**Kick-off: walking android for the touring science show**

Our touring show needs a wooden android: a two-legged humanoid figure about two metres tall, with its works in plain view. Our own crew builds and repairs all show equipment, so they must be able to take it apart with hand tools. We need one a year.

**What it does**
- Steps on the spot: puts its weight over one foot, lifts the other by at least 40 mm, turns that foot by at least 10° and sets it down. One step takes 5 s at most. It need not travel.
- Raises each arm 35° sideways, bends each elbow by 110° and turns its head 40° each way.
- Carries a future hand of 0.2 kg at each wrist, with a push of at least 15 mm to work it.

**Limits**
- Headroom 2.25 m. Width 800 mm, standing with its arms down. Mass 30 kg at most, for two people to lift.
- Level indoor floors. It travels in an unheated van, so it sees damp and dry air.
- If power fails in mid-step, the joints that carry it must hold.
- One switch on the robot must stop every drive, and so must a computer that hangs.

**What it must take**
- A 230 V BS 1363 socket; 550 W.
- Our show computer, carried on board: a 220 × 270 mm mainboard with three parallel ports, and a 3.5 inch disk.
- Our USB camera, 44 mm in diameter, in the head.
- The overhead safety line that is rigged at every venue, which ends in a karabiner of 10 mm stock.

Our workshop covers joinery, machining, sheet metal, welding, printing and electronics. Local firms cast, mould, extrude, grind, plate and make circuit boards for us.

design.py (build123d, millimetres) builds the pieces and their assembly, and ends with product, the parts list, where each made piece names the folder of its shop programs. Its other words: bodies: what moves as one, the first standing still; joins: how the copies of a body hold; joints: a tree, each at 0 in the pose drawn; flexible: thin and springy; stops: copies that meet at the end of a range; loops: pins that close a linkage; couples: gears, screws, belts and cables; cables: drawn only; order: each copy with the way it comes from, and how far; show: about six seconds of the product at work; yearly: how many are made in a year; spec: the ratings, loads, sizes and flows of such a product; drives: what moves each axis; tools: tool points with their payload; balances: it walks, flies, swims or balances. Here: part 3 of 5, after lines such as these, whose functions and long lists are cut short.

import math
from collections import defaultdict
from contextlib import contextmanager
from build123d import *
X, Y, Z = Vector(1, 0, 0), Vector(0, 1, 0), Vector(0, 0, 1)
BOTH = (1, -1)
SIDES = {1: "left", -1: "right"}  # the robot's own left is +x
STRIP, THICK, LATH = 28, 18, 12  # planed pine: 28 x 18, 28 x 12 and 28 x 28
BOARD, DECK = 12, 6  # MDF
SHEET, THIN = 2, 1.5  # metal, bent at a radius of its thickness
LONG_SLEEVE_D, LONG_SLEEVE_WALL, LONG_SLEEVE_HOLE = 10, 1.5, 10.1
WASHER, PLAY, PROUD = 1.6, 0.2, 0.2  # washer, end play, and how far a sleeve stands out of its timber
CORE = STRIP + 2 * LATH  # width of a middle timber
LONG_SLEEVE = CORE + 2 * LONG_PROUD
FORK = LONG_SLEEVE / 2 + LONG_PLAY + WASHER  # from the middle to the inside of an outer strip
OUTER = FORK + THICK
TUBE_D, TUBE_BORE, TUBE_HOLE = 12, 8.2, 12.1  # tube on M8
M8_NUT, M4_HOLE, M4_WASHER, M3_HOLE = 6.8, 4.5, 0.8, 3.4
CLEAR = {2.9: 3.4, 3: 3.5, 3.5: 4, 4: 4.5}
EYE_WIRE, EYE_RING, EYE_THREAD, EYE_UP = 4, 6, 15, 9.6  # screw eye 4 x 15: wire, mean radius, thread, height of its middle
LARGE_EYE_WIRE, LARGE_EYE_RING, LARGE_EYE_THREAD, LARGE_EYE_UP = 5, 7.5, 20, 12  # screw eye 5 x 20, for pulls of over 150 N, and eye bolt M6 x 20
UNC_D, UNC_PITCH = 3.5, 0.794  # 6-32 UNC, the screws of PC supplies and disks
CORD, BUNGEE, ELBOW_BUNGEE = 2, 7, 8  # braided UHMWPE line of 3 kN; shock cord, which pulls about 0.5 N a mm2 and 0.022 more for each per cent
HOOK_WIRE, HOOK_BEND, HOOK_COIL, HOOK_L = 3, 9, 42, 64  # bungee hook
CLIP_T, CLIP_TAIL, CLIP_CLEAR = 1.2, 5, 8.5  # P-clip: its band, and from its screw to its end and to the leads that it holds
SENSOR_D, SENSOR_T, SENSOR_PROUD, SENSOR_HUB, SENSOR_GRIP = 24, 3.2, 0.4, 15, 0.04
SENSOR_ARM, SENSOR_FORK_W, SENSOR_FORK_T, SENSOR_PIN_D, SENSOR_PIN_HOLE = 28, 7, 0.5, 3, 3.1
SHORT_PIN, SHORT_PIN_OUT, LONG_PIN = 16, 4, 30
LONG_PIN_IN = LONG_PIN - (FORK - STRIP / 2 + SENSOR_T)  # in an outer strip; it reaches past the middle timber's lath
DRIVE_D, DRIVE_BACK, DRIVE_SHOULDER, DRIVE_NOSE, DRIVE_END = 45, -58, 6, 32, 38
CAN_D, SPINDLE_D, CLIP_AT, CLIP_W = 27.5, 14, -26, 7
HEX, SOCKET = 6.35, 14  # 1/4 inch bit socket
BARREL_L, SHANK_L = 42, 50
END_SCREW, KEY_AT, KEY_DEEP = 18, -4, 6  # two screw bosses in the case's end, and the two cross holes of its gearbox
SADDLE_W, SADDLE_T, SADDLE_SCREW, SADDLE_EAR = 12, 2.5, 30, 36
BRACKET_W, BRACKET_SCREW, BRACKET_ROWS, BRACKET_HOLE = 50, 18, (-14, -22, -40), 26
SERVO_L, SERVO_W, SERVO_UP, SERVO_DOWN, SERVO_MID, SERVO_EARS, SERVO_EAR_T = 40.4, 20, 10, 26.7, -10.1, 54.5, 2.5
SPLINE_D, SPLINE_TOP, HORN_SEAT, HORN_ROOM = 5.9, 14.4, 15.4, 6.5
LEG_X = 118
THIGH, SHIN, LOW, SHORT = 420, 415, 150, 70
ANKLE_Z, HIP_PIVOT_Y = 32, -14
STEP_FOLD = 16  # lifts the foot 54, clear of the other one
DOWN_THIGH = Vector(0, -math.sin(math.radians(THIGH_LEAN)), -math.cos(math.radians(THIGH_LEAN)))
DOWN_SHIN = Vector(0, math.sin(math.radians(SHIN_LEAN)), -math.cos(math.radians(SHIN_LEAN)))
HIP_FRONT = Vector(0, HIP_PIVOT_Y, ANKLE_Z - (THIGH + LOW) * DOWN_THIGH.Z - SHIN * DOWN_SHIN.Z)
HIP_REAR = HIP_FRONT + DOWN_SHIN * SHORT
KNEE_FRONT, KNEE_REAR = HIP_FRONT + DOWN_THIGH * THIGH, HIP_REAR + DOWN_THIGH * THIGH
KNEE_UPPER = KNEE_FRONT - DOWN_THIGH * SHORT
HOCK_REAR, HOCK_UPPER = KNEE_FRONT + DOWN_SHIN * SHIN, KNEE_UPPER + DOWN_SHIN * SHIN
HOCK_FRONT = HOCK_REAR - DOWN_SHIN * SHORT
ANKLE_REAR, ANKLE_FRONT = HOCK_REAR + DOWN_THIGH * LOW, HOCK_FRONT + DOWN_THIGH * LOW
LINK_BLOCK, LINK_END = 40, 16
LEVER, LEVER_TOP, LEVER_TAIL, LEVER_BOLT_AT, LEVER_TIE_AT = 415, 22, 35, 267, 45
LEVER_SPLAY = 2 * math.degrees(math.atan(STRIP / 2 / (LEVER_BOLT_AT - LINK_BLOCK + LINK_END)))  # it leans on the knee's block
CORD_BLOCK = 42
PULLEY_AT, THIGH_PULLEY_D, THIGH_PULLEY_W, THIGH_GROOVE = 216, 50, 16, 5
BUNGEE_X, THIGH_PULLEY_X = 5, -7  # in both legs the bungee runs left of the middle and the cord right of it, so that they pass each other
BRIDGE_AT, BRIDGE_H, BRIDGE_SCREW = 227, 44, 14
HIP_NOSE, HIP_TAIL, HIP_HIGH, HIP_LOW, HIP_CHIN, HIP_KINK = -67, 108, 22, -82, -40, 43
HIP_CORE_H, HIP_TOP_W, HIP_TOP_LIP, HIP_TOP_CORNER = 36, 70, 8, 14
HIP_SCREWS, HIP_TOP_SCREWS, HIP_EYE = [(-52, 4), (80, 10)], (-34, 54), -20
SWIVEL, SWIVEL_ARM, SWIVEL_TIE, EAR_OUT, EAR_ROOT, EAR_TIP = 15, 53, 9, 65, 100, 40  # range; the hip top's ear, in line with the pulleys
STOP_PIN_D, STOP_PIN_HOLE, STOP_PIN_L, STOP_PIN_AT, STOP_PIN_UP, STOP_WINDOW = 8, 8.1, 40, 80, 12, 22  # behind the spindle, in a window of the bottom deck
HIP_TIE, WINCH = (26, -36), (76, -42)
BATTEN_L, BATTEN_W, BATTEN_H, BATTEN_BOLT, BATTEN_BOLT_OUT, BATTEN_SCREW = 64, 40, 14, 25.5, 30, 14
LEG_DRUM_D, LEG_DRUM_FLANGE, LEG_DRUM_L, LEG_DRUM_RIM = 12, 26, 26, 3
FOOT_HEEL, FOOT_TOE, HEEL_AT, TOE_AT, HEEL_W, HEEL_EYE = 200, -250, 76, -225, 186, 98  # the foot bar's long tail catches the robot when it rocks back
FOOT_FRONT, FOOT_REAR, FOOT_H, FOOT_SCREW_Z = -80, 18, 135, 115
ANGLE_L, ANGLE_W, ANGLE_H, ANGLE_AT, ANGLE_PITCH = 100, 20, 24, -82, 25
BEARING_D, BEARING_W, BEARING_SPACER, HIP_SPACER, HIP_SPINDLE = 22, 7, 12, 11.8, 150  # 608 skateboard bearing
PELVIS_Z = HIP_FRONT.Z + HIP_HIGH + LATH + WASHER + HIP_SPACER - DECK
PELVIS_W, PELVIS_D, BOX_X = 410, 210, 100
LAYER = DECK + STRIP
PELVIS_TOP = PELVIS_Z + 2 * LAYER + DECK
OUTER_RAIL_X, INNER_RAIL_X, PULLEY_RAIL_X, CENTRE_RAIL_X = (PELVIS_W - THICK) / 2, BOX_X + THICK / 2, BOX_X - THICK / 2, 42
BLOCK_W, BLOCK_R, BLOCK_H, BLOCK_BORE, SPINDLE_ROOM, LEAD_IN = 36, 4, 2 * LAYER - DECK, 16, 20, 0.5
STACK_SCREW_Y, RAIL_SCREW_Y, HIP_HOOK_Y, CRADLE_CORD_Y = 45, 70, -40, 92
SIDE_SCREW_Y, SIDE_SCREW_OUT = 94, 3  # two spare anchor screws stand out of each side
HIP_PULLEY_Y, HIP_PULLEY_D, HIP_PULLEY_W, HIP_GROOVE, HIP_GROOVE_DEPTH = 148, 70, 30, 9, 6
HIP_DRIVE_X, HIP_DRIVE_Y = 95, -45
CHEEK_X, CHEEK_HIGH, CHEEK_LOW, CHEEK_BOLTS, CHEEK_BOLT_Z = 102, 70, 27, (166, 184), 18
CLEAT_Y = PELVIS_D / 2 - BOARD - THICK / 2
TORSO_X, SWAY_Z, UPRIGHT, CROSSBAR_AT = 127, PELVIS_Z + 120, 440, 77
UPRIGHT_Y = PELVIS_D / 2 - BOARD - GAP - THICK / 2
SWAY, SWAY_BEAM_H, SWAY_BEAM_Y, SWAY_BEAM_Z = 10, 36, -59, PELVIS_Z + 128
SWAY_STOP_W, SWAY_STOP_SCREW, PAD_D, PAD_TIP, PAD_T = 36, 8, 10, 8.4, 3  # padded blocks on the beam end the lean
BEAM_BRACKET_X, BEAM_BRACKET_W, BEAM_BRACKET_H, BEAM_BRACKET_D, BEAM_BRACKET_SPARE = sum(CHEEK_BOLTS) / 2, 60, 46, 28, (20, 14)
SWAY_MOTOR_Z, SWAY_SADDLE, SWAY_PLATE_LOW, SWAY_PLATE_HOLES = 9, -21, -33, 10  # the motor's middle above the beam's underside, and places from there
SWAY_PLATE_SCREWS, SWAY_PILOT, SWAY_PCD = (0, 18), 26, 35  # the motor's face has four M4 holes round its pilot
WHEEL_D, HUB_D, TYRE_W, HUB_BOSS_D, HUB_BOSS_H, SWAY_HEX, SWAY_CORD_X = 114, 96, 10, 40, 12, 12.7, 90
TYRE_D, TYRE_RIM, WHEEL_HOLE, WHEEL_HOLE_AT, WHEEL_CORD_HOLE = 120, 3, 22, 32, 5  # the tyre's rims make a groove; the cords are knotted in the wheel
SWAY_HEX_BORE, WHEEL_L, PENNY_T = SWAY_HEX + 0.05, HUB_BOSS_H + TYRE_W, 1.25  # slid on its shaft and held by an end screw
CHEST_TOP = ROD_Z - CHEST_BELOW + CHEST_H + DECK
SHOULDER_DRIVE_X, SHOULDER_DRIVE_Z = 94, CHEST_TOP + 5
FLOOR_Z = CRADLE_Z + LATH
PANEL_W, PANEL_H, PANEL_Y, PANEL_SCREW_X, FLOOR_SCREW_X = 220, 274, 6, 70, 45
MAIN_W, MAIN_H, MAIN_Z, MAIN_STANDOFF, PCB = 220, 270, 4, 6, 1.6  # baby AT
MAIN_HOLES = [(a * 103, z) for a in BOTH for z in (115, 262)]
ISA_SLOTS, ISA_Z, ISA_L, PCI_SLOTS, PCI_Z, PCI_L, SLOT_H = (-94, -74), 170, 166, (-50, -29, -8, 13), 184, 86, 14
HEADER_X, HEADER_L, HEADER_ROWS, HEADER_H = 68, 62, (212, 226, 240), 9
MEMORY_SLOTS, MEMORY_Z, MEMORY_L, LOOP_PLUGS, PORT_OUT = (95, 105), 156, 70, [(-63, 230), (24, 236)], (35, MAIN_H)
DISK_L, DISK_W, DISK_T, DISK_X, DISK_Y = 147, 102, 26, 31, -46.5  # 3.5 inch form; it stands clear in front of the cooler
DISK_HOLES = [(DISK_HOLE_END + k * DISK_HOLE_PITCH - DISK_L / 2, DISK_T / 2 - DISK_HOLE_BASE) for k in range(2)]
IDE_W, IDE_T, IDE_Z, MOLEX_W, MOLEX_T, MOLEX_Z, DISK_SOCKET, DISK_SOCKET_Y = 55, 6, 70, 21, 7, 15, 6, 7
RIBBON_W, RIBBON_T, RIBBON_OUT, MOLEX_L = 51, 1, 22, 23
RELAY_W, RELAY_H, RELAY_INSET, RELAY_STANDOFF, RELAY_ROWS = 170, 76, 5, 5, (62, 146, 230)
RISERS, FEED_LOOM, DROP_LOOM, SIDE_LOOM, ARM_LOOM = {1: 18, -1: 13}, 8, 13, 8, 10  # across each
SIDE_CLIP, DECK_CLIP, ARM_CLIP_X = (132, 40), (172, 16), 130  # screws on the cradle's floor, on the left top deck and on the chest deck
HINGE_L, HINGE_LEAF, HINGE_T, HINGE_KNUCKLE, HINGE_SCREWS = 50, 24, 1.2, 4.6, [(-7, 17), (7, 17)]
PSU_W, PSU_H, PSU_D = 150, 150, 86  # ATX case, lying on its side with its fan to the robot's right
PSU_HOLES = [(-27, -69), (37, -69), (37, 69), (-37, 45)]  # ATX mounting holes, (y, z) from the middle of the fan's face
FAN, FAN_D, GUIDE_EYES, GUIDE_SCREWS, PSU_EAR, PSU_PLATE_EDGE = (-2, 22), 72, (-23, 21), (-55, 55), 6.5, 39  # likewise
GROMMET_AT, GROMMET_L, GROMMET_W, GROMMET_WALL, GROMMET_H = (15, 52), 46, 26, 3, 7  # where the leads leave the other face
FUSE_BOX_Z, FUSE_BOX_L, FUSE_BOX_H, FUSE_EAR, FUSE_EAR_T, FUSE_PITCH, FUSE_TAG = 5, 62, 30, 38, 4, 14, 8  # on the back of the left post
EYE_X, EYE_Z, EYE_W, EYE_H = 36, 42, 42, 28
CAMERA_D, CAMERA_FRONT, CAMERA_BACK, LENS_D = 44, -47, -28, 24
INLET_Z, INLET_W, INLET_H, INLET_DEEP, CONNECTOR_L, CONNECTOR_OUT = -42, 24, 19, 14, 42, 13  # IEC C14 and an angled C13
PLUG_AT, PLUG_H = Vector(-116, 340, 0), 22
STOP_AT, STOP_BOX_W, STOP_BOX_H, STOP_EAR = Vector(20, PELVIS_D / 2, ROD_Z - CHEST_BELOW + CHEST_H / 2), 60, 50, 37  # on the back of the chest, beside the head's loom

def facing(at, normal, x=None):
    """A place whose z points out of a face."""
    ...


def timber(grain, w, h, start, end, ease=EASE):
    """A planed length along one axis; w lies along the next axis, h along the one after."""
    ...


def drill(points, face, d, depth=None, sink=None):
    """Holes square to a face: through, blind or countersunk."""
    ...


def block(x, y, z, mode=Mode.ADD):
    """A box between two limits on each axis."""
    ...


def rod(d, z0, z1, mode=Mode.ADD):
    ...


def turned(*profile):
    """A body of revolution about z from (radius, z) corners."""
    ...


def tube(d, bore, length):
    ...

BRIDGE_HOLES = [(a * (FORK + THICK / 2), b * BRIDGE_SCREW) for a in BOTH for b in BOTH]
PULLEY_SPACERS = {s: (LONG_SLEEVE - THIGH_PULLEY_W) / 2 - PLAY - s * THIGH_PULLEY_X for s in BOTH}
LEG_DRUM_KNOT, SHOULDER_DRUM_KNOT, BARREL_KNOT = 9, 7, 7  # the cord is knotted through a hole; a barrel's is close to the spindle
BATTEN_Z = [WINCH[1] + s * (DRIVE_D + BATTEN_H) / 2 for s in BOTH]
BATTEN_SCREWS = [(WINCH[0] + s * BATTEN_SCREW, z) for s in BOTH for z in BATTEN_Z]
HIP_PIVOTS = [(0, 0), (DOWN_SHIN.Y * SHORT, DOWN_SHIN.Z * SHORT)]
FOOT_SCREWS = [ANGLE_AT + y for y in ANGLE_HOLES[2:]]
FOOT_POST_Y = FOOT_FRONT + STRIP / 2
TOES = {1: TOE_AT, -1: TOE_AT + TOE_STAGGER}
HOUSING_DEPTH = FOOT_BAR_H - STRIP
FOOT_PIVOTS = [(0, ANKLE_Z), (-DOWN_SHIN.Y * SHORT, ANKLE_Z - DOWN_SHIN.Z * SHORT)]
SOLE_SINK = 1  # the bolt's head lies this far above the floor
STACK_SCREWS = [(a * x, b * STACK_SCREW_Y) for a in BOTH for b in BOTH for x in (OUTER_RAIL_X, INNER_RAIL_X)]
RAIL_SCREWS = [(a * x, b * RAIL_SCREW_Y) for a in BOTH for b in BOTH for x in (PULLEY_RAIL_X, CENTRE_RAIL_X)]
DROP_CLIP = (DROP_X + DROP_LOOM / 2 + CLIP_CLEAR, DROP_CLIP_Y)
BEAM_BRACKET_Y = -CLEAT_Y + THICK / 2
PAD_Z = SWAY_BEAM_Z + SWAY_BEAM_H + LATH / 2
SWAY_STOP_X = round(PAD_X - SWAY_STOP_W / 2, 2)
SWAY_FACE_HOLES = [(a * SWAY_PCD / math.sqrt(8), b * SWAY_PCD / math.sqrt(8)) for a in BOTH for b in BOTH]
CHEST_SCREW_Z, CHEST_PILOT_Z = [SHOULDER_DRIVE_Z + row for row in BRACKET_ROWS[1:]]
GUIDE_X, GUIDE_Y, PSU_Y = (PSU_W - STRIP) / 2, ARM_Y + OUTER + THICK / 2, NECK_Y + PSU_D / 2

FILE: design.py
def make_wrist_hinge():
    with BuildPart() as part:
        with Locations(facing((0, 0, 0), Y)):
            Cylinder(HINGE_KNUCKLE / 2, HINGE_L)
        for swing in (0, 140):
            with Locations(Rot(0, swing, 0) * Pos(HINGE_KNUCKLE / 2 - HINGE_T / 2 - 0.1, 0, HINGE_LEAF / 2)):
                Box(HINGE_T, HINGE_L, HINGE_LEAF)
            with Locations(*[Rot(0, swing, 0) * facing((0, y, z), X) for y, z in HINGE_SCREWS]):
                Hole(CLEAR[2.9] / 2, 3)
    return part.part


def make_mainboard():
    """Its parts stand on z = 0, y up."""
    with BuildPart() as part:
        block((-MAIN_W / 2, MAIN_W / 2), (0, MAIN_H), (-PCB, 0))
        drill(MAIN_HOLES, Z, 3.5)
    return part.part


def slot(length):
    with BuildPart() as part:
        block((-4.5, 4.5), (-length / 2, length / 2), (0, SLOT_H))
        block((-PCB / 2, PCB / 2), (2 - length / 2, length / 2 - 2), (5, SLOT_H), Mode.SUBTRACT)
    return part.part


def make_pci_slot():
    return slot(PCI_L)


def make_isa_slot():
    return slot(ISA_L)


def make_memory_slot():
    return slot(MEMORY_L)


def make_lead_plug():
    with BuildPart() as part:
        block((-4, 4), (-7, 7), (0, 24))
    return part.part


def make_port_plug():
    """Lies at the board's top edge, and stands out above it."""
    with BuildPart() as part:
        block((-9, 9), (-10, 20), (0, 12))
    return part.part


def make_power_header():
    with BuildPart() as part:
        block((-11, 11), (-4, 4), (0, 14))
    return part.part


def make_pin_header():
    with BuildPart() as part:
        block((-HEADER_L / 2, HEADER_L / 2), (-4.5, 4.5), (0, HEADER_H))
        block((2 - HEADER_L / 2, HEADER_L / 2 - 2), (-3, 3), (3, HEADER_H), Mode.SUBTRACT)
    return part.part


def make_chip():
    with BuildPart() as part:
        block((-11, 11), (-11, 11), (0, 3))
    return part.part


def make_capacitor():
    with BuildPart() as part:
        rod(8, 0, 11)
    return part.part


def make_processor_cooler():
    with BuildPart() as part:
        block((-26, 26), (-26, 26), (0, 30))
        with Locations((0, 0, 30)):
            with GridLocations(7, 0, 7, 1):
                Box(4, 52, 44, mode=Mode.SUBTRACT)
    return part.part


def make_expansion_card():
    with BuildPart() as part:
        block((-PCB / 2, PCB / 2), (2 - PCI_L / 2, PCI_L / 2 - 2), (5, SLOT_H + 1))
        block((-PCB / 2, PCB / 2), (-PCI_L / 2, PCI_L / 2 + 30), (SLOT_H + 1, 60))
        block((PCB / 2, 4), (-10, 12), (26, 48))
    return part.part

def make_disk_ribbon():
    """From its header, y up: down behind the disk, folded square toward the disk's end, and forward into its plug."""
    with BuildPart() as part:
        half, level, end = RIBBON_W / 2, IDE_Z - MAIN_Z - HEADER_ROWS[0], DISK_X - DISK_L / 2 - HEADER_X
        socket, turn = PANEL_Y - MAIN_STANDOFF - PCB - DISK_Y - DISK_SOCKET_Y, end - DISK_SOCKET / 2
        block((2 - HEADER_L / 2, HEADER_L / 2 - 2), (-3, 3), (3, HEADER_H + 4))
        with BuildSketch(Plane.YZ):
            with BuildLine():
                FilletPolyline((0, HEADER_H), (0, RIBBON_OUT), (level + half, RIBBON_OUT), radius=6)
            trace(line_width=RIBBON_T)
        extrude(amount=half, both=True)
        with BuildSketch(Plane.XY.offset(RIBBON_OUT - RIBBON_T / 2)):
            Polygon((-half, level - half), (half, level + half), (-half, level + half), align=None)
        extrude(amount=2 * RIBBON_T)
        with BuildSketch(Plane.XZ.offset(-level)):
            with BuildLine():
                FilletPolyline((-half, RIBBON_OUT), (turn, RIBBON_OUT), (turn, socket), radius=3)
            trace(line_width=RIBBON_T)
        extrude(amount=half, both=True)
        block((end - DISK_SOCKET, end + DISK_SOCKET), (level - IDE_W / 2, level + IDE_W / 2), (socket - IDE_T / 2, socket + IDE_T / 2))
    return part.part


def make_disk_body():
    """Stands on its long edge, its lid toward -y."""
    with BuildPart() as part:
        block((-DISK_L / 2, DISK_L / 2), (2 - DISK_T / 2, DISK_T / 2), (0, DISK_W))
        drill(DISK_HOLES, -Z, UNC_D, 6)
        for z, w, t in ((IDE_Z, IDE_W + 0.2, IDE_T + 0.2), (MOLEX_Z, MOLEX_W, MOLEX_T)):
            with Locations((-DISK_L / 2, DISK_SOCKET_Y, z)):
                Box(2 * DISK_SOCKET, t, w, mode=Mode.SUBTRACT)
        with Locations(*[facing((x, 2 - DISK_T / 2, z), -Y) for x in (5 - DISK_L / 2, 12, DISK_L / 2 - 5) for z in (4.5, DISK_W - 4.5)]):  # the lid's screws
            Cylinder(2.8, 3)
    return part.part


def make_disk_lid():
    with BuildPart() as part:
        with BuildSketch(Plane.XZ.offset(DISK_T / 2 - 2)) as lid:
            with Locations((10, DISK_W / 2)):
                Rectangle(DISK_L - 26, DISK_W - 6)
            chamfer(lid.vertices().group_by(Axis.X)[-1], 12)
            with Locations((12, DISK_W - 1), (12, 1)):
                Circle(12, mode=Mode.SUBTRACT)
        extrude(amount=2)
    return part.part


def make_disk_power_plug():
    """Stands on the floor of its socket."""
    with BuildPart() as part:
        block((-MOLEX_W / 2, MOLEX_W / 2), (-MOLEX_T / 2, MOLEX_T / 2), (0, MOLEX_L))
        block((-MOLEX_W / 2 - 1, MOLEX_W / 2 + 1), (-MOLEX_T / 2, MOLEX_T / 2), (MOLEX_L - 5, MOLEX_L))
    return part.part


FUSE_WAYS = [(1.5 - k) * FUSE_PITCH for k in range(4)]
FUSE_STUD = Vector(-9, FUSE_BOX_L / 2, 0.75 * FUSE_BOX_H)


def make_fuse_box():
    """Its back on z = 0, y up: the common stud at its top, a tag for each way at its side, the fuses under a cover."""
    with BuildPart() as part:
        with BuildSketch():
            SlotCenterToCenter(2 * FUSE_EAR, 12, rotation=90)
        extrude(amount=FUSE_EAR_T)
        timber("Z", STRIP - 2, FUSE_BOX_L - 2, 0, FUSE_BOX_H / 2, 2)
        timber("Z", STRIP, FUSE_BOX_L, FUSE_BOX_H / 2, FUSE_BOX_H, 3)
        with Locations(*[(-STRIP / 2, y, FUSE_TAG) for y in FUSE_WAYS]):
            Box(2 * FUSE_TAG, 6.3, 0.8)
        with Locations(facing(FUSE_STUD, Y)):
            Cylinder(2.5, 2 * FUSE_TAG)
        drill([(0, s * FUSE_EAR) for s in BOTH], Z, CLEAR[3.5])
    return part.part


def make_power_supply():
    """About its middle; fan, mains inlet and mounting holes are on the robot's right, vents and leads on its left."""
    with BuildPart() as part:
        timber("X", PSU_D, PSU_H, -PSU_W / 2, PSU_W / 2, 2)
        drill([(-PSU_W / 2, *p) for p in PSU_HOLES], -X, UNC_D, 7)
        with Locations(facing((-PSU_W / 2, *FAN), -X)):
            Cylinder(FAN_D / 2, 8)
            with PolarLocations(22, 6):
                Hole(10, 4)
        with Locations(facing((PSU_W / 2, 0, -40), X, Y)):
            with GridLocations(8, 0, 9, 1):
                Box(3, 50, 4, mode=Mode.SUBTRACT)
        with Locations(facing((0, -PSU_D / 2, 0), -Y, X)):  # lanced tabs and the cover's seams
            with GridLocations(PSU_W - 34, PSU_H - 16, 2, 2), Locations((-5, 0), (6, 0)):
                Box(9, 4, 2, mode=Mode.SUBTRACT)
            with Locations((-58, 24), (-47, 24)):
                Box(9, 5, 2, mode=Mode.SUBTRACT)
            with GridLocations(PSU_W - 6, 0, 2, 1):
                Box(0.8, PSU_H, 1.6, mode=Mode.SUBTRACT)
        with Locations((-PSU_W / 2, 0, INLET_Z)):
            Box(2 * INLET_DEEP, INLET_W, INLET_H, mode=Mode.SUBTRACT)
    return part.part


def make_supply_grommet():
    with BuildPart() as part:
        with BuildSketch():
            SlotOverall(GROMMET_L, GROMMET_W)
            SlotOverall(GROMMET_L - 2 * GROMMET_WALL, GROMMET_W - 2 * GROMMET_WALL, mode=Mode.SUBTRACT)
        extrude(amount=GROMMET_H)
        fillet(part.edges().group_by(Axis.Z)[-1], 1)
    return part.part


def make_mains_connector():
    """Stands on the inlet's face; the flex leaves along x."""
    with BuildPart() as part:
        block((-INLET_W / 2, INLET_W / 2), (-INLET_H / 2, INLET_H / 2), (-INLET_DEEP, CONNECTOR_OUT))
        block((-INLET_W / 2, CONNECTOR_L - 16), (-INLET_H / 2, INLET_H / 2), (CONNECTOR_OUT - 9, CONNECTOR_OUT + 9))
        with Locations(facing((CONNECTOR_L - 8, 0, CONNECTOR_OUT), X)):
            Cone(7, 4.5, 16)
    return part.part


def make_mains_plug():
    """A BS 1363 plug lying on its back; the flex comes in from -y."""
    with BuildPart() as part:
        with BuildSketch() as outline:
            with Locations((0, 23)):
                Trapezoid(50, 46, 75)
            fillet(outline.vertices(), 8)
        extrude(amount=PLUG_H)
        block((-2, 2), (30, 38), (PLUG_H, PLUG_H + 22.7))
        for s in BOTH:
            block((s * 7.9, s * 14.3), (9.8, 13.8), (PLUG_H, PLUG_H + 17.7))
    return part.part


def make_webcam():
    """Looks along z from its back; a boss on one side takes the screw."""
    with BuildPart() as part:
        deep = CAMERA_BACK - CAMERA_FRONT
        rod(CAMERA_D, 0, deep)
        fillet(part.edges().filter_by(GeomType.CIRCLE), 5)
        with Locations(facing((EYE_X - BOARD / 2, 0, deep / 2), -X)):
            Cylinder(5, 12, align=(Align.CENTER, Align.CENTER, Align.MIN))
            Hole(2, 10)
        rod(LENS_D - 8, deep, deep + 8)
    return part.part


def make_webcam_focus_ring():
    return tube(LENS_D, LENS_D - 8, 9)


def make_webcam_lens():
    with BuildPart() as part:
        turned((0, 0), (3.5, 0), (2.5, 1), (0, 1.5))
    return part.part


def make_stop_box():
    """Its back on z = 0, with a lug at each side; the contacts are inside."""
    with BuildPart() as part:
        with BuildSketch():
            SlotCenterToCenter(2 * STOP_EAR, 12)
        extrude(amount=FUSE_EAR_T)
        timber("Z", STOP_BOX_W, STOP_BOX_W, 0, STOP_BOX_H, 3)
        drill([(s * STOP_EAR, 0) for s in BOTH], Z, CLEAR[3.5])
    return part.part


def make_stop_button():
    """Stands on the front of its box."""
    with BuildPart() as part:
        low = STOP_BOX_H
        turned((0, low), (11, low), (11, low + 14), (20, low + 17), (20, low + 24), (14, low + 29), (0, low + 29))
    return part.part


def make_spacer(length):
    return tube(6, 3.2, length)


# ================================================================ Putting it together

placed, bodies = defaultdict(list), defaultdict(list, pelvis=[])
joins, joints, stops, loops, couples, drives, cables, tools, order = [], [], [], [], [], [], [], [], []
benches = [order]


def xyz(vector):
    return [round(c, 4) for c in Vector(vector)]


class Frame:
    """The coordinates of a limb; on the robot's right its x is turned over."""

    def __init__(self, place=Location(), hand=1):
        self.plane, self.hand = Plane(place), hand

    def way(self, d):
        x, y, z = Vector(d)
        return self.plane.x_dir * x * self.hand + self.plane.y_dir * y + self.plane.z_dir * z

    def point(self, p):
        return self.plane.origin + self.way(p)

    def at(self, p, z=Z, x=None):
        return facing(self.point(p), self.way(z), None if x is None else self.way(x))


WORLD = Frame()


def last(piece):
    return f"{piece}-{len(placed[piece])}"


def note(piece, place, body):
    placed[piece].append(place)
    bodies[body].append(last(piece))
    return last(piece)


def put(names, way, travel, **how):
    benches[-1].append({"put": list(names), "from": xyz(way), "travel": travel, **how})


def put_along(name, *moves):
    """Its way in, from its place outward."""
    benches[-1].append({"put": [name], "path": [xyz(move) for move in moves]})


def fit(piece, places, body, way=None, travel=40):
    """Puts copies in, each along its own z unless a way is given, and returns their names."""
    batches, names = defaultdict(list), []
    for place in places if isinstance(places, list) else [places]:
        names.append(note(piece, place, body))
        batches[tuple(xyz(Plane(place).z_dir if way is None else way))].append(names[-1])
    for direction, batch in batches.items():
        put(batch, direction, travel)
    return names if isinstance(places, list) else names[0]


@contextmanager
def aside(name):
    """What is fitted meanwhile is built up on the bench as a group."""
    benches.append([])
    yield "@" + name
    order.append({"group": name, "steps": benches.pop()})


def join(how, one, *others):
    joins.extend([one, other, how] for other in others)


def screws(kind, size, places, body):
    return fit(f"{kind} {size}", places, body, travel=float(size.split("x")[1]) + 5)


def eyes(places, body):
    return fit("Screw eye", places, body, travel=EYE_THREAD + 2)


def large_eyes(places, body):
    return fit("Large screw eye", places, body, travel=LARGE_EYE_THREAD + 2)


def captive_washers(size, places, timber_name, body):
    """Thrust washers are glued to their timber on the bench, centred by a pin through its hole."""
    join("glue", timber_name, *fit(f"Washer {size}", places, body, travel=10))


def behind(places, depth):
    """The places on the far side of a stack, facing away from it."""
    return [place * Pos(0, 0, -depth) * Rot(180, 0, 0) for place in places]


def lock_nuts(places, body, size="M6", travel=25, washer="Washer"):
    fit(f"{washer} {size}", places, body, travel=travel)
    return fit(f"Lock nut {size}", [place * Pos(0, 0, WASHER) for place in places], body, travel=travel)


def through_bolts(size, places, grip, body, room=0.5):
    screws("Machine screw", size, places, body)
    fit(f"Nut {size[:2]}", behind(places, grip), body, travel=float(size.split("x")[1]) - grip + room)


def washered_nuts(places, body, travel):
    """M4 nuts that bear on wood."""
    fit("Washer M4", places, body, travel=travel)
    fit("Nut M4", [place * Pos(0, 0, M4_WASHER) for place in places], body, travel=travel)


def sleeves(piece, length, centres, timbers, body):
    for name in fit(piece, [centre * Pos(0, 0, -length / 2) for centre in centres], body, travel=length + 5):
        join("glue", name, timbers[0])


def clip(d, face, body, length=13, bolted=False):
    """A P-clip, screwed down or bolted through a deck; returns the middle of its loop, where y runs along the leads."""
    fit(f"Loom clip {d}", face, body, travel=d + 5)
    if bolted:
        through_bolts("M3x16", [face * Pos(0, 0, 2 * CLIP_T)], 2 * CLIP_T + DECK, body)
    else:
        screws("Tapping screw", f"3.5x{length}", face * Pos(0, 0, 2 * CLIP_T), body)
    return face * Pos(CLIP_CLEAR + d / 2, 0, CLIP_T + d / 2)


def sensor(joint, bore, place, hub_body, case_body, way, travel=10):
    """An angle sensor, whose hub turns with one body and whose case with the other; returns the hub."""
    case, fork, hub = note("Sensor case", place, case_body), note("Sensor fork", place, case_body), note(f"Sensor hub {bore}", place, hub_body)
    put([case, fork, hub], way, travel)
    sensors[joint] = fork, case_body, place
    return hub


def sensor_pin(joint, length, place, timber_name, body):
    """Stands in the fork of a joint's sensor."""
    sensor_pins[joint] = fit(f"Sensor pin {SENSOR_PIN_D}x{length}", place, body, travel=length + 2)
    join("glue", sensor_pins[joint], timber_name)


def hinge(name, on, moves, at, axis, span=None, **more):
    joints.append({"name": name, "type": "hinge", "on": on, "moves": moves, "at": xyz(at), "axis": xyz(axis), **({"range": list(span)} if span else {}), **more})


def loop(one, other, at, axis):
    loops.append({"between": [one, other], "at": xyz(at), "axis": xyz(axis)})


def cable(d, finish, bend, *route):
    """Straight runs between corners that are rounded; a name in the route says which body carries the corners after it."""
    corners, body = [], None
    for item in route:
        if isinstance(item, str):
            body = item
        else:
            corners.append((body, Vector(item)))
    through = []
    for k, ((first, a), (second, b)) in enumerate(zip(corners, corners[1:])):
        way, room = (b - a).normalized(), (b - a).length
        ends = k in (0, len(corners) - 2)
        cut = min(bend, room * (0.9 if ends and len(corners) > 2 else 0.47))
        through += [[first, xyz(a + way * cut * (k > 0)), xyz(way)], [second, xyz(b - way * cut * (k < len(corners) - 2)), xyz(way)]]
    cables.append({"d": d, "finish": finish, "through": through})


def round_pulley(centre, r, start, end):
    """Corners of a cord that lies on a pulley about x, between two angles from +y toward +z."""
    step = (end - start) / 4
    reach = r / math.cos(math.radians(step / 2))
    return [centre + Vector(0, math.cos(math.radians(start + step * (k + 0.5))), math.sin(math.radians(start + step * (k + 0.5)))) * reach for k in range(4)]


EYES = {"Screw eye": (EYE_WIRE, EYE_RING, EYE_THREAD, EYE_UP), "Eye bolt": (LARGE_EYE_WIRE, LARGE_EYE_RING, LARGE_EYE_THREAD, LARGE_EYE_UP)}


def hook_on_eye(name, at, out, pull, leg, body, hook_body=None, kind="Screw eye"):
    """An eye standing out of a face with a bungee hook in it; returns where the bungee starts."""
    wire, ring, shank, up = EYES[kind]
    pull = pull.normalized()
    leg = (leg - pull * leg.dot(pull)).normalized()
    hang = at + out * up + pull * (ring - (wire + HOOK_WIRE) / 2 - 0.05)
    with aside(name) as group:
        eye = fit(kind, facing(at, out, leg.cross(out)), body)
        hook = note("Bungee hook", facing(hang, pull, -leg), hook_body or body)
        put([hook], -pull.cross(leg).cross(pull), 16, turn={"at": xyz(hang + pull * HOOK_BEND), "axis": xyz(pull.cross(leg)), "angle": 90})
    put([group], out, shank + 2)
    if not hook_body:
        join("linked", hook, eye)
    return hang + pull * HOOK_L


class Drive:
    """A screwdriver drive, with its spindle on a hinge of its own."""
    RATED, PEAK, SPEED, LOCKS = 1.1, 1.8, 1080, True  # N m at 6 A, and at the 9.6 A to which its board limits it; degrees a second, unloaded

    def __init__(self, name, place, body):
        self.name, self.place, self.rotor = name, place, f"{name} spindle"
        self.axis, self.body = Plane(place).z_dir, body
        with aside(f"{name} drive") as self.group:
            self.case, self.spindle = self.unpack()
        hinge(self.rotor, body, self.rotor, place.position, self.axis)

    def unpack(self):
        case, spindle = note("Drive case", self.place, self.body), note("Drive spindle", self.place, self.rotor)
        put([case, note("Drive motor", self.place, self.body), spindle], self.axis, 10)
        join("clamp", fit("Hose clip", self.place * Pos(0, 0, CLIP_AT), self.body, -self.axis), case)
        return case, spindle

    def point(self, z, x=0, y=0):
        return (self.place * Pos(x, y, z)).position

    def bit(self, piece):
        name = fit(piece, self.place * Pos(0, 0, DRIVE_END - SOCKET), self.rotor, travel=SOCKET + 2)
        join("glue", name, self.spindle)  # the hexagon takes the torque; retaining compound keeps it in its socket
        return name

    def wheel(self, piece, shank):
        name = fit(piece, self.place * Pos(0, 0, DRIVE_END), self.rotor, travel=SHANK_L)
        join("press", name, shank)
        return name

    def end_screws(self, under=0):
        screws("Tapping screw", "2.9x13", [self.place * facing((0, s * END_SCREW, DRIVE_BACK - under), -Z) for s in BOTH], self.body)

    def knot(self, toward, z=DRIVE_END + BARREL_KNOT, x=0, half=HEX):
        """The start of a cord, through the cross hole of its barrel or drum."""
        ends = sorted((self.point(z, x, s * half) for s in BOTH), key=toward.dot)
        return [self.rotor, *ends, self.body]

    def moves(self, joint, ratio, least, efficiency=0.9, cord_on=None):
        """It winds a cord. The ratio changes along the stroke: the spindle follows by the mean, and the torque is that of the least"""
        couples.append({"follows": self.rotor, "drive": cord_on or joint, "ratio": ratio, "cable": True})
        drives.append({"joint": joint, "by": [self.case, self.spindle], "rated": round(self.RATED * least * efficiency, 1),
                       "peak": round(self.PEAK * least * efficiency, 1), "speed": round(self.SPEED / ratio), "brake": self.LOCKS})

    def tail(self, out=22):
        """Where its two-core lead is soldered on."""
        return [self.body, self.point(DRIVE_BACK - out), self.point(DRIVE_BACK - 1)]


class SwayMotor(Drive):
    """A slow gear motor of the same diameter, braked whenever it has no current."""
    RATED, PEAK, SPEED = 7, 12, 60

    def unpack(self):
        parts = note("Sway motor case", self.place, self.body), note("Sway motor shaft", self.place, self.rotor)
        put([*parts, note("Sway brake", self.place, self.body)], self.axis, 10)
        return parts


def saddle(drive, mount):
    """Straps a drive down; returns the places of the two screws."""
    join("clamp", fit("Saddle clip", mount * Pos(0, 0, SHEET), drive.body, travel=50), drive.case)
    return [mount * Pos(0, s * SADDLE_SCREW, SHEET + SADDLE_T) for s in BOTH]


def bracket_row(mount, row):
    return [mount * Pos(BRACKET_ROWS[row], s * BRACKET_SCREW, SHEET) for s in BOTH]


def saddled_drive(name, mount, body):
    """A drive is slid along its bracket against the foot, screwed to that, and strapped down at its nose."""
    drive = Drive(name, mount * Pos(0, 0, SHEET + DRIVE_D / 2) * Rot(0, 90, 0), body)
    put([drive.group], drive.axis, 70)
    drive.end_screws(SHEET)
    return drive, saddle(drive, mount)


def servo(ears, body, moved):
    parts = note("Servo case", ears, body), note("Servo output", ears, moved)
    put(parts, Plane(ears).z_dir, SERVO_DOWN + 5)
    return parts


def horn(ears, output, moved):
    join("press", fit("Servo horn", ears, moved, travel=10), output)  # slid on a spline and held by its screw
    screws("Machine screw", "M3x6", ears * Pos(0, 0, HORN_SEAT), moved)


def servo_drive(joint, parts, ratio=1):
    """A servo holds 0.7 N m for long, and 2 N m at stall."""
    drives.append({"joint": joint, "by": list(parts), "rated": round(0.7 * ratio, 2), "peak": round(2 * ratio, 2), "speed": round(370 / ratio)})


motors, sensors, sensor_pins, clips = {}, {}, {}, {}

# ---------------------------------------------------------------- Legs


def hip_box(s, leg, body):
    side, f = SIDES[s], Frame(Pos(s * LEG_X, HIP_FRONT.Y, HIP_FRONT.Z))
    top, core_low = HIP_HIGH + LATH, HIP_HIGH - HIP_CORE_H
    core = fit("Hip core", f.at((0, 0, HIP_HIGH - HIP_CORE_H / 2), Z, X), body)
    lid = fit("Hip top", f.at((0, 0, top - LATH / 2), Z * s, X * s), body, Z)
    join("glue", core, lid)
    join("glue", core, fit("Stop pin 8x40", f.at((0, STOP_PIN_AT - HIP_PIVOT_Y, top + STOP_PIN_UP - STOP_PIN_L)), body))
    screws("Tapping screw", "3.5x25", [f.at((0, y, top)) for y in HIP_TOP_SCREWS], body)
    bush = fit("Hip bush", f.at((0, -HIP_PIVOT_Y, core_low)), body, travel=top - core_low + 5)
    fit("Washer M8", f.at((0, -HIP_PIVOT_Y, core_low), -Z), body)
    join("glue", bush, core, lid, screws("Hip spindle", f"M8x{HIP_SPINDLE}", f.at((0, -HIP_PIVOT_Y, core_low - WASHER), -Z, X), body))
    for piece, z in (("Washer M8", 0), ("Hip spacer", WASHER)):
        fit(piece, f.at((0, -HIP_PIVOT_Y, top + z)), body, travel=110)
    at = f.point((BUNGEE_X, HIP_EYE, core_low))
    start = hook_on_eye(f"{side} hip hook", at, -Z, leg.point(BUNGEE_BEND) - at, -Y, body)
    with aside(f"{side} winch") as winch:
        near = fit("Hip winch side", f.at((-CORE / 2, 0, 0), X, Y), body)
        fit("Winch batten", [f.at((-CORE / 2 - BATTEN_W / 2, WINCH[0], z), Z, X) for z in BATTEN_Z], body, -X)
        screws("Wood screw", "3.5x30", [f.at((-STRIP / 2, y, z), X) for y, z in BATTEN_SCREWS], body)
        drive = Drive(f"{side} leg", f.at((-STRIP / 2 - DRIVE_END, *WINCH), X, Z), body)
        put([drive.group], -X, 60)
        studs = [f.at((-CORE / 2 - BATTEN_BOLT_OUT, WINCH[0] + k * BATTEN_BOLT, BATTEN_Z[0] + BATTEN_H / 2)) for k in BOTH]
        screws("Threaded rod", "M4x85", [stud * Pos(0, 0, 6) for stud in studs], body)
        washered_nuts(studs + behind(studs, DRIVE_D + 2 * BATTEN_H), body, 8)
        # the battens squeeze the drive, and two screws in its cross holes take the torque
        screws("Tapping screw", "3.5x19", [drive.place * facing((k * (DRIVE_D / 2 + BATTEN_H), 0, KEY_AT), X * k) for k in BOTH], body)
        drive.end_screws()
        drive.wheel("Leg drum", drive.bit("Drum shank"))
    put([winch], -X, 60)
    fit("Hip box spacer", f.at((-STRIP / 2, *HIP_TIE), X), body)
    hub = sensor(f"{side} leg", LONG_SLEEVE_D, f.at((SENSOR_T - STRIP / 2, *HIP_PIVOTS[1]), -X, DOWN_THIGH), body, f"{side} rear thigh", X)
    far = fit("Hip side", f.at((STRIP / 2, 0, 0), X, Y), body)
    screws("Tapping screw", "3.5x25", [f.at((k * CORE / 2, y, z), X * k) for k in BOTH for y, z in HIP_SCREWS], body)
    tie = [f.at((s * CORE / 2, *HIP_TIE), X * s)]
    screws("Roofing bolt", "M6x65", tie, body)
    lock_nuts(behind(tie, CORE), body)
    sleeves("Long sleeve", LONG_SLEEVE, [f.at((0, y, z), X) for y, z in HIP_PIVOTS], [far], body)
    join("press", hub, last("Long sleeve"))
    return drive, start


def shin_link(piece, top_block, leg, top, pivots, body):
    """Two laths glued to a block at each end. Like all long sleeves, theirs set on the pins of a jig, which hold them parallel, and the reamer is run through again."""
    laths = [fit(piece, leg.at(top - X * (STRIP + LATH) / 2, -DOWN_SHIN, X), body, X)]
    blocks = [fit(top_block, leg.at(top, -DOWN_SHIN, X), body, X), fit("Link block", leg.at(top + DOWN_SHIN * SHIN, DOWN_SHIN, X), body, X)]
    laths.append(fit(piece, leg.at(top + X * (STRIP + LATH) / 2, -DOWN_SHIN, X), body, X))
    for lath in laths:
        join("glue", lath, *blocks)
    sleeves("Long sleeve", LONG_SLEEVE, [leg.at(p, X) for p in pivots], laths, body)
    return laths


LEVER_BOLT = KNEE_FRONT + DOWN_SHIN * LEVER_BOLT_AT
UP_LEVER = (-DOWN_SHIN).rotate(Axis.X, LEVER_SPLAY)
LEVER_TIP, THIGH_PULLEY = LEVER_BOLT + UP_LEVER * LEVER, HIP_REAR + DOWN_THIGH * PULLEY_AT
TO_PULLEY = (THIGH_PULLEY - Z * THIGH_PULLEY_D / 4 - LEVER_TIP).normalized()
BUNGEE_BEND = HOCK_UPPER + X * BUNGEE_X + Y * (LINK_END + BUNGEE)


def knee_lever(s, leg, laths, body):
    ahead = UP_LEVER.cross(X) * -1
    lever = fit("Knee lever", leg.at(LEVER_BOLT, UP_LEVER, X), body, ahead)
    fit("Lever spacer", [leg.at(LEVER_BOLT + X * k * THICK / 2, X * k) for k in BOTH], body, ahead)
    bolt = [leg.at(LEVER_BOLT + X * s * CORE / 2, X * s)]
    screws("Roofing bolt", "M6x80", bolt, body)
    lock_nuts(behind(bolt, CORE), body, travel=35)
    tie = note("Lever tie", leg.at(KNEE_FRONT + DOWN_SHIN * LEVER_TIE_AT, -DOWN_SHIN, X), body)
    put([tie], -Y, 40, in_place="tied")
    join("tie", tie, lever, *laths)
    fit("Cord block", leg.at(LEVER_TIP, X.cross(TO_PULLEY), X), body, TO_PULLEY)
    bolt = [leg.at(LEVER_TIP + X * s * (THICK / 2 + THIN), X * s)]
    screws("Roofing bolt", "M6x65", bolt, body)
    lock_nuts(behind(bolt, THICK + 2 * THIN), body, travel=50)


def build_foot(s, body):
    f = Frame(Pos(s * LEG_X, ANKLE_REAR.Y, 0))
    bar = fit("Foot bar" if s > 0 else "Right foot bar", f.at((0, 0, ANKLE_Z - HOUSING_DEPTH / 2), Z, X), body)
    join("glue", fit("Foot post", f.at((0, FOOT_POST_Y, 0), Z, X), body), bar)
    sides = [fit("Foot side", f.at((k * (STRIP + BOARD) / 2 - BOARD / 2, 0, 0), X, Y), body, X * k) for k in BOTH]
    join("glue", bar, *sides)
    for k in BOTH:
        fit("Foot angle", f.at((k * CORE / 2, ANGLE_AT, THICK), Z, X * k), body, X * k)
    screws("Tapping screw", "3.5x25", [f.at((k * (CORE / 2 + THIN), y, ANKLE_Z), X * k) for k in BOTH for y in FOOT_SCREWS]
           + [f.at((k * CORE / 2, FOOT_POST_Y, FOOT_SCREW_Z), X * k) for k in BOTH], body)
    sleeves("Long sleeve", LONG_SLEEVE, [f.at((0, y, z), X) for y, z in FOOT_PIVOTS], sides, body)
    for piece, y in (("Heel bar", HEEL_AT), ("Toe bar", TOES[s])):
        join("glue", fit(piece, f.at((0, y, THICK / 2), Z, X * s), body, -Z), bar, *sides * (y == HEEL_AT))
    bolts = [f.at((0, y, SOLE_SINK), -Z) for y in (HEEL_AT, TOES[s])]
    screws("Countersunk bolt", "M6x60", bolts, body)
    lock_nuts(behind(bolts, THICK + STRIP - SOLE_SINK), body, washer="Large washer")
    at = f.point((BUNGEE_X, HEEL_EYE, THICK + STRIP))
    return hook_on_eye(f"{SIDES[s]} heel hook", at, Z, BUNGEE_BEND + X * s * LEG_X - at, Y, body)

def build_leg(s):
    side, leg, out = SIDES[s], Frame(Pos(s * LEG_X, 0, 0)), X * s
    hip, thigh, rear_thigh, shin, upper_shin, low, front_low, foot, sheave = [
        f"{side} {part}" for part in ("hip", "thigh", "rear thigh", "shin", "upper shin", "low strips", "front low strips", "foot", "thigh pulley")]
    strips = {thigh: ("Front thigh strip", HIP_FRONT, KNEE_UPPER, KNEE_FRONT), rear_thigh: ("Rear thigh strip", HIP_REAR, THIGH_PULLEY, KNEE_REAR),
              low: ("Rear low strip", HOCK_REAR, HOCK_UPPER, ANKLE_REAR), front_low: ("Front low strip", HOCK_FRONT, ANKLE_FRONT)}
    with aside(f"{side} hip box") as box:
        drive, top_hook = hip_box(s, leg, hip)
    with aside(shin) as lower_link:
        laths = shin_link("Lower shin strip", "Link block", leg, KNEE_FRONT, (KNEE_FRONT, KNEE_REAR, HOCK_FRONT, HOCK_REAR), shin)
        knee_lever(s, leg, laths, shin)
    with aside(upper_shin) as upper_link:
        shin_link("Upper shin strip", "Shin core", leg, KNEE_UPPER, (KNEE_UPPER, HOCK_UPPER), upper_shin)
    with aside(foot) as sole:
        heel_hook = build_foot(s, foot)
    for body, (piece, *pivots) in strips.items():
        for k in BOTH:
            with aside(f"{body} {SIDES[k]} strip"):
                strip = fit(piece, leg.at(pivots[0] + X * k * (FORK + THICK / 2), -DOWN_THIGH, X * (-k if body == rear_thigh else 1)), body)
                if k == s:  # the tubes are glued in the outer strips only
                    join("glue", strip, *fit("Pivot tube", [leg.at(p + out * OUTER, -out) for p in pivots], body, travel=THICK + 5))
                    fit("Washer M8", [leg.at(p + out * FORK, -out) for p in pivots], body, travel=80)
                if k < 0 and body == rear_thigh:
                    sensor_pin(f"{side} leg", LONG_PIN, leg.at(HIP_REAR + DOWN_THIGH * SENSOR_ARM - X * (FORK + LONG_PIN_IN), X), strip, body)
    with aside(f"{side} leg") as group:  # the outer strips lie on the bench with their tubes up, and the rest is stacked on them
        for body in strips:
            put([f"@{body} {side} strip"], out, 100)
        pulley_at = THIGH_PULLEY + X * THIGH_PULLEY_X
        spacers = {1: "Pulley spacer", -1: "Short pulley spacer"}
        fit(spacers[s], leg.at(THIGH_PULLEY + out * LONG_SLEEVE / 2, -out), rear_thigh, travel=80)
        fit("Thigh pulley", leg.at(pulley_at, -out), sheave, travel=80)
        fit(spacers[-s], leg.at(pulley_at - out * (THIGH_PULLEY_W / 2 + PLAY), -out), rear_thigh, travel=60)
        for part in (box, lower_link, upper_link, sole):
            put([part], -out, 200)
        for body, (piece, *pivots) in strips.items():  # the inner strips go on dry and are held by the bolts, so that the leg comes apart again
            fit("Washer M8", [leg.at(p - out * (FORK - WASHER), -out) for p in pivots], body)
            put([f"@{body} {SIDES[-s]} strip"], -out, 40)
            screws("Roofing bolt", "M6x110", [leg.at(p + out * OUTER, out) for p in pivots], body)
            lock_nuts([leg.at(p - out * OUTER, -out) for p in pivots], body)
        ahead = DOWN_THIGH.cross(X)
        plate = leg.at(HIP_FRONT + DOWN_THIGH * BRIDGE_AT + ahead * STRIP / 2, ahead, X)
        fit("Bridge plate", plate, thigh, travel=20)
        screws("Tapping screw", "3.5x16", [plate * Pos(*p, SHEET) for p in BRIDGE_HOLES], thigh)

    hinge(f"{side} hip swivel", "pelvis", hip, leg.point((0, 0, PELVIS_Z)), Z * s, (-SWIVEL, SWIVEL), after={f"{side} leg fold": STEP_FOLD})
    stops.extend({"joint": f"{side} hip swivel", "at": k * SWIVEL, "between": [last("Stop pin 8x40"), "Bottom deck-1"]} for k in BOTH)
    hinge(f"{side} leg fold", hip, rear_thigh, leg.point(HIP_REAR), -X, (-4, 28))
    for name, on, moves, at in (("front hip pivot", hip, thigh, HIP_FRONT), ("knee", thigh, shin, KNEE_FRONT), ("upper knee", thigh, upper_shin, KNEE_UPPER),
                                ("hock", shin, low, HOCK_REAR), ("front hock", shin, front_low, HOCK_FRONT), ("ankle", low, foot, ANKLE_REAR),
                                ("thigh pulley", rear_thigh, sheave, THIGH_PULLEY)):
        hinge(f"{side} {name}", on, moves, leg.point(at), X)
    for one, other, at in ((rear_thigh, shin, KNEE_REAR), (upper_shin, low, HOCK_UPPER), (front_low, foot, ANKLE_FRONT)):
        loop(one, other, leg.point(at), X)
    drive.moves(f"{side} leg fold", 58, 53)
    motors[f"{side} leg"] = drive

    sheave_at = leg.point(LEVER_TIP + TO_PULLEY * CORD_BLOCK)
    cable(CORD, "white plastic", 8, drive.rotor, drive.point(DRIVE_END - 1, LEG_DRUM_KNOT), drive.point(DRIVE_END + 2 * LEG_DRUM_RIM + CORD, LEG_DRUM_KNOT),
          hip, drive.point(DRIVE_END + LEG_DRUM_L / 2, 4, -LEG_DRUM_KNOT - CORD),
          rear_thigh, *round_pulley(leg.point(pulley_at), THIGH_PULLEY_D / 2 - THIGH_GROOVE + CORD, -16, -86),
          shin, *[sheave_at + X * a * 8.2 + TO_PULLEY * b * 8.2 for a, b in ((-1, 2), (-1, -1), (1, -1), (1, 2))],
          rear_thigh, leg.point(THIGH_PULLEY + X * (LONG_SLEEVE - PULLEY_SPACERS[1]) / 2 - Z * (TUBE_D + CORD) / 2))
    # 440 long when free: 80 N with the leg straight, and 62 N at full fold, where the leg's weight needs 48
    cable(BUNGEE, "#39402c plastic", 30, hip, top_hook, upper_shin, leg.point(BUNGEE_BEND), foot, heel_hook)
    return group


# ---------------------------------------------------------------- Pelvis


def pelvis_box():
    body, corners = "pelvis", [(a, b) for a in BOTH for b in BOTH]
    lower, middle, upper = PELVIS_Z + DECK + STRIP / 2, PELVIS_Z + LAYER, PELVIS_Z + LAYER + DECK + STRIP / 2
    bottom = fit("Bottom deck", Pos(0, 0, PELVIS_Z), body)
    rails = fit("Lower outer rail", [Pos(s * OUTER_RAIL_X, 0, lower) for s in BOTH], body)
    rails += fit("Lower inner rail", [WORLD.at((a * INNER_RAIL_X, 0, lower), Z, X * b) for a, b in corners], body)
    beside = dict(zip(BOTH, fit("Pulley rail", [Pos(s * PULLEY_RAIL_X, 0, lower) for s in BOTH], body)))
    centre = dict(zip(BOTH, fit("Centre rail", [Pos(s * CENTRE_RAIL_X, 0, lower) for s in BOTH], body)))
    join("glue", bottom, *rails, *beside.values(), *centre.values())
    for s in BOTH:
        captive_washers("M6", [WORLD.at((s * (BOX_X - THICK), b * HIP_PULLEY_Y, lower), -X * s) for b in BOTH], beside[s], body)
        captive_washers("M6", [WORLD.at((s * (CENTRE_RAIL_X + LATH / 2), HIP_PULLEY_Y, lower), X * s)], centre[s], body)
    with aside("middle deck") as group:
        deck = fit("Middle deck", Pos(0, 0, middle), body)
        clips["drop"] = clip(DROP_LOOM, WORLD.at((*DROP_CLIP, middle + DECK), Z, -X), body, bolted=True)
    put([group], Z, 40)
    screws("Wood screw", "4x25", [Pos(*p, middle + DECK) for p in RAIL_SCREWS], body)
    starts = {}
    for s in BOTH:
        at = Vector(s * PULLEY_RAIL_X, HIP_HOOK_Y, middle + DECK)
        starts[s] = hook_on_eye(f"{SIDES[s]} swivel hook", at, Z, Vector(s * (HIP_PULLEY_X - PULLEY_RAIL_X), -HIP_PULLEY_Y - HIP_HOOK_Y, 0), -X * s, body)
    rails = fit("Upper outer rail", [WORLD.at((s * OUTER_RAIL_X, 0, upper), Z, X * s) for s in BOTH], body)
    rails += fit("Upper inner rail", [WORLD.at((a * INNER_RAIL_X, 0, upper), Z, X * b) for a, b in corners], body)
    join("glue", deck, *rails)
    screws("Tapping screw", "3.5x16", [WORLD.at((a * (PELVIS_W / 2 + SIDE_SCREW_OUT), b * SIDE_SCREW_Y, upper), X * a) for a, b in corners], body)
    screws("Wood screw", "4x60", [WORLD.at((*p, PELVIS_Z), -Z) for p in STACK_SCREWS], body)
    for s in BOTH:
        hip, foot = f"{SIDES[s]} hip", Pos(s * LEG_X, 0, PELVIS_Z + DECK)
        with aside(f"{SIDES[s]} hip bearings") as bearings:
            block = fit("Bearing block", foot, body)
            for z, way in ((0, -Z), (BLOCK_H - BEARING_W, Z)):
                if z:
                    fit("Long bearing spacer", foot * Pos(0, 0, BEARING_W), hip, travel=BLOCK_H)
                outer = note("Bearing outer ring", foot * Pos(0, 0, z), body)
                put([outer, note("Bearing inner ring", foot * Pos(0, 0, z), hip)], way, 10)
                join("glue", outer, block)
        put([bearings], Z, 70)
        join("glue", block, bottom, beside[s])
        with aside(f"{SIDES[s]} top deck") as top_deck:
            board = fit("Top deck", WORLD.at((0, 0, PELVIS_TOP - DECK / 2), Z * s, X * s), body, Z)
            sensor_pin(hip, SHORT_PIN, Pos(s * (LEG_X + SENSOR_ARM), 0, PELVIS_TOP - DECK), board, body)
            if s > 0:
                clips["deck"] = clip(SIDE_LOOM, Pos(*DECK_CLIP, PELVIS_TOP), body, bolted=True)
            fit("Drive bracket", HIP_MOUNTS[s], body)
            screws("Machine screw", "M4x16", bracket_row(HIP_MOUNTS[s], 2), body)
            washered_nuts(behind(bracket_row(HIP_MOUNTS[s], 2), SHEET + DECK), body, 10)
        put([top_deck], Z, 40)
        screws("Tapping screw", "3.5x25", bracket_row(HIP_MOUNTS[s], 0), body)
    cleats = fit("Cheek cleat", [WORLD.at((0, b * CLEAT_Y, PELVIS_TOP + STRIP / 2), Z, X * a) for a, b in corners], body)
    sensor_pin("sway", SHORT_PIN, WORLD.at((TORSO_X, UPRIGHT_Y - THICK / 2 - SENSOR_T + SHORT_PIN, SWAY_Z - SENSOR_ARM), -Y), cleats[0], body)
    screws("Wood screw", "4x50", [Pos(a * x, b * CLEAT_Y, PELVIS_TOP + STRIP) for a, b in corners for x in (INNER_RAIL_X, OUTER_RAIL_X)], body)
    for a, b in corners:
        cheek = fit("Cheek", WORLD.at((0, b * (PELVIS_D - BOARD) / 2, PELVIS_TOP), -Y * a, X * a), body, Y * b)
        captive_washers("M6", [WORLD.at((a * TORSO_X, b * (PELVIS_D / 2 - BOARD), SWAY_Z), -Y * b)], cheek, body)
    fit("Beam bracket", [WORLD.at((s * BEAM_BRACKET_X, BEAM_BRACKET_Y, SWAY_BEAM_Z), Y, X) for s in BOTH], body, Z, 60)
    for b in BOTH:
        bolts = [WORLD.at((a * x, b * PELVIS_D / 2, PELVIS_TOP + CHEEK_BOLT_Z), Y * b) for a in BOTH for x in CHEEK_BOLTS]
        through_bolts("M4x40", bolts, BOARD + THICK + SHEET * (b < 0), body, room=60)
    return starts


HIP_PULLEY_X = BOX_X - THICK - WASHER - PLAY - HIP_PULLEY_W / 2
HIP_PULLEY_Z = PELVIS_Z + DECK + STRIP / 2
HIP_MOUNTS = {s: WORLD.at((s * HIP_DRIVE_X, HIP_DRIVE_Y, PELVIS_TOP), Z, -X * s) for s in BOTH}


def hip_swivel(s, leg, bungee):
    """The leg goes up through its bearings; a cord turns it one way and a bungee back."""
    side, f, body = SIDES[s], Frame(hand=s), "pelvis"
    put([leg], -Z, 110)
    spacer = fit("Short bearing spacer", f.at((LEG_X, 0, PELVIS_TOP - DECK)), f"{side} hip", travel=30)
    join("press", sensor(f"{side} hip", TUBE_D, f.at((LEG_X, 0, PELVIS_TOP + SENSOR_PROUD), Z, X), f"{side} hip", body, Z, 25), spacer)
    fit("Lock nut M8", f.at((LEG_X, 0, PELVIS_TOP - DECK + BEARING_SPACER)), f"{side} hip", travel=20)
    for b, end, size, nut_x in ((-1, "front", "M6x65", HIP_PULLEY_X - HIP_PULLEY_W / 2 - PLAY), (1, "rear", "M6x80", CENTRE_RAIL_X - LATH / 2)):
        wheel, bolt = f"{side} {end} pulley", [f.at((BOX_X, b * HIP_PULLEY_Y, HIP_PULLEY_Z), X)]
        with aside(wheel) as sleeved:
            fit("Hip pulley", f.at((HIP_PULLEY_X, b * HIP_PULLEY_Y, HIP_PULLEY_Z), -X), wheel)
            fit("Pulley sleeve", behind(bolt, THICK + WASHER), body)
        put([sleeved], Y * b, 60)
        fit("Washer M6", bolt, body)
        screws("Axle bolt", size, bolt[0] * Pos(0, 0, WASHER), body)
        lock_nuts(behind(bolt, BOX_X - nut_x), body, travel=16)
        hinge(wheel, body, wheel, f.point((HIP_PULLEY_X, b * HIP_PULLEY_Y, HIP_PULLEY_Z)), X)
    drive, ears = saddled_drive(f"{side} hip", HIP_MOUNTS[s], body)
    through_bolts("M4x10", ears, SHEET + SADDLE_T, body)
    drive.bit("Winch barrel")
    drive.moves(f"{side} hip swivel", 11.6, 10.7)
    motors[f"{side} hip"] = drive
    ear = f.point((LEG_X - SWIVEL_ARM, 0, HIP_FRONT.Z + HIP_HIGH + LATH))

    def tied(b, d):
        """Over the ear and down through its hole."""
        return [f"{side} hip", ear + Y * b * SWIVEL_TIE + Z * d / 2, ear + Y * b * SWIVEL_TIE - Z * (LATH + d)]

    front, rear = [f.point((HIP_PULLEY_X, b * HIP_PULLEY_Y, HIP_PULLEY_Z)) for b in (-1, 1)]
    root = HIP_PULLEY_D / 2 - HIP_GROOVE_DEPTH
    cable(CORD, "white plastic", 8, *drive.knot(Y), *round_pulley(rear, root + CORD / 2, 76, -88), *tied(1, CORD))
    # 205 long when free: 55 N, which gives 2.9 N m. The body has 0.7 kg m2 about a hip, so a swivel starts and stops at 60 degrees a second squared (0.7 N m)
    cable(BUNGEE, "#9a8c3c plastic", 8, body, bungee, *round_pulley(front, root + BUNGEE / 2, 90, 269), *tied(-1, BUNGEE))


def sway_drive():
    body, top = "pelvis", SWAY_BEAM_Z + SWAY_BEAM_H
    with aside("sway beam") as beam:
        timber_name = fit("Sway beam", Pos(0, SWAY_BEAM_Y, SWAY_BEAM_Z + SWAY_BEAM_H / 2), body)
        for s in BOTH:
            stop = fit("Sway stop", Pos(s * SWAY_STOP_X, SWAY_BEAM_Y, PAD_Z), body)
            screws("Wood screw", "3x25", [Pos(s * SWAY_STOP_X + k * SWAY_STOP_SCREW, SWAY_BEAM_Y, top + LATH) for k in BOTH], body)
            pad = fit("Stop pad", WORLD.at((s * (SWAY_STOP_X + SWAY_STOP_W / 2), -UPRIGHT_Y, PAD_Z), -X * s), body, X * s, 10)
            join("glue", stop, timber_name, pad)
            stops.append({"joint": "torso sway", "at": -s * SWAY, "between": [bodies[UPRIGHTS[s, -1]][0], pad]})
        mount = WORLD.at((0, SWAY_BEAM_Y + THICK / 2, SWAY_BEAM_Z + SWAY_MOTOR_Z), Y, Z)
        fit("Sway plate", mount, body)
        screws("Tapping screw", "3.5x16", [mount * Pos(x, s * SADDLE_SCREW, SHEET) for x in SWAY_PLATE_SCREWS for s in BOTH], body)
        drive = SwayMotor("sway", mount * Pos(0, 0, SHEET + DRIVE_D / 2) * Rot(0, 90, 0), body)
        put([drive.group], -Z, 70)
        screws("Machine screw", "M4x10", [drive.place * Pos(*p, DRIVE_NOSE + SHEET) for p in SWAY_FACE_HOLES], body)
        through_bolts("M4x10", saddle(drive, mount * Pos(SWAY_SADDLE, 0)), SHEET + SADDLE_T, body)
        seat = drive.place * Pos(0, 0, DRIVE_END + 1)
        wheel = fit("Sway wheel", seat, drive.rotor)
        fit("Penny washer", seat * Pos(0, 0, WHEEL_L), drive.rotor)
        screws("Machine screw", "M4x10", seat * Pos(0, 0, WHEEL_L + PENNY_T), drive.rotor)
        for piece, z in (("Sway tyre", 0), ("Sway tyre bed", TYRE_RIM), ("Sway tyre", TYRE_W - TYRE_RIM)):
            join("glue", fit(piece, seat * Pos(0, 0, HUB_BOSS_H + z), drive.rotor), wheel)
    put([beam], Z, 100)
    through_bolts("M4x45", [Pos(s * BEAM_BRACKET_X, SWAY_BEAM_Y, top) for s in BOTH], SWAY_BEAM_H + SHEET, body)
    motors["sway"] = drive
    return drive


# ---------------------------------------------------------------- Torso

ENDS = {-1: "front", 1: "rear"}
CORNERS = [(s, b) for s in BOTH for b in ENDS]
UPRIGHTS = {(s, b): f"{SIDES[s]} {ENDS[b]} upright" for s, b in CORNERS}
HANGERS = {(s, b): f"{SIDES[s]} {ENDS[b]} hanger" for s, b in CORNERS}
MAIN = Frame(facing((0, PANEL_Y - MAIN_STANDOFF - PCB, FLOOR_Z + MAIN_Z), -Y, X))
RELAYS = [Frame(facing((0, PANEL_Y + BOARD + RELAY_STANDOFF, FLOOR_Z + row), Y, -X)) for row in RELAY_ROWS]
SHORT_SLEEVE = THICK + 2 * PROUD
PSU_AT = Vector(0, PSU_Y, CHEST_TOP + STRIP + PSU_H / 2)
FLEX_CLIP = Vector(BRACKET_SCREW - SHOULDER_DRIVE_X, PELVIS_D / 2, CHEST_SCREW_Z)
DISK_AT, POST_BACK = Vector(DISK_X, DISK_Y, FLOOR_Z), GUIDE_Y + THICK / 2
DISK_PLUG = WORLD.at(DISK_AT + (DISK_SOCKET - DISK_L / 2, DISK_SOCKET_Y, MOLEX_Z), -X, Z)
FUSE_BOX = WORLD.at((GUIDE_X, POST_BACK, PSU_AT.Z + FUSE_BOX_Z), Y, -X)
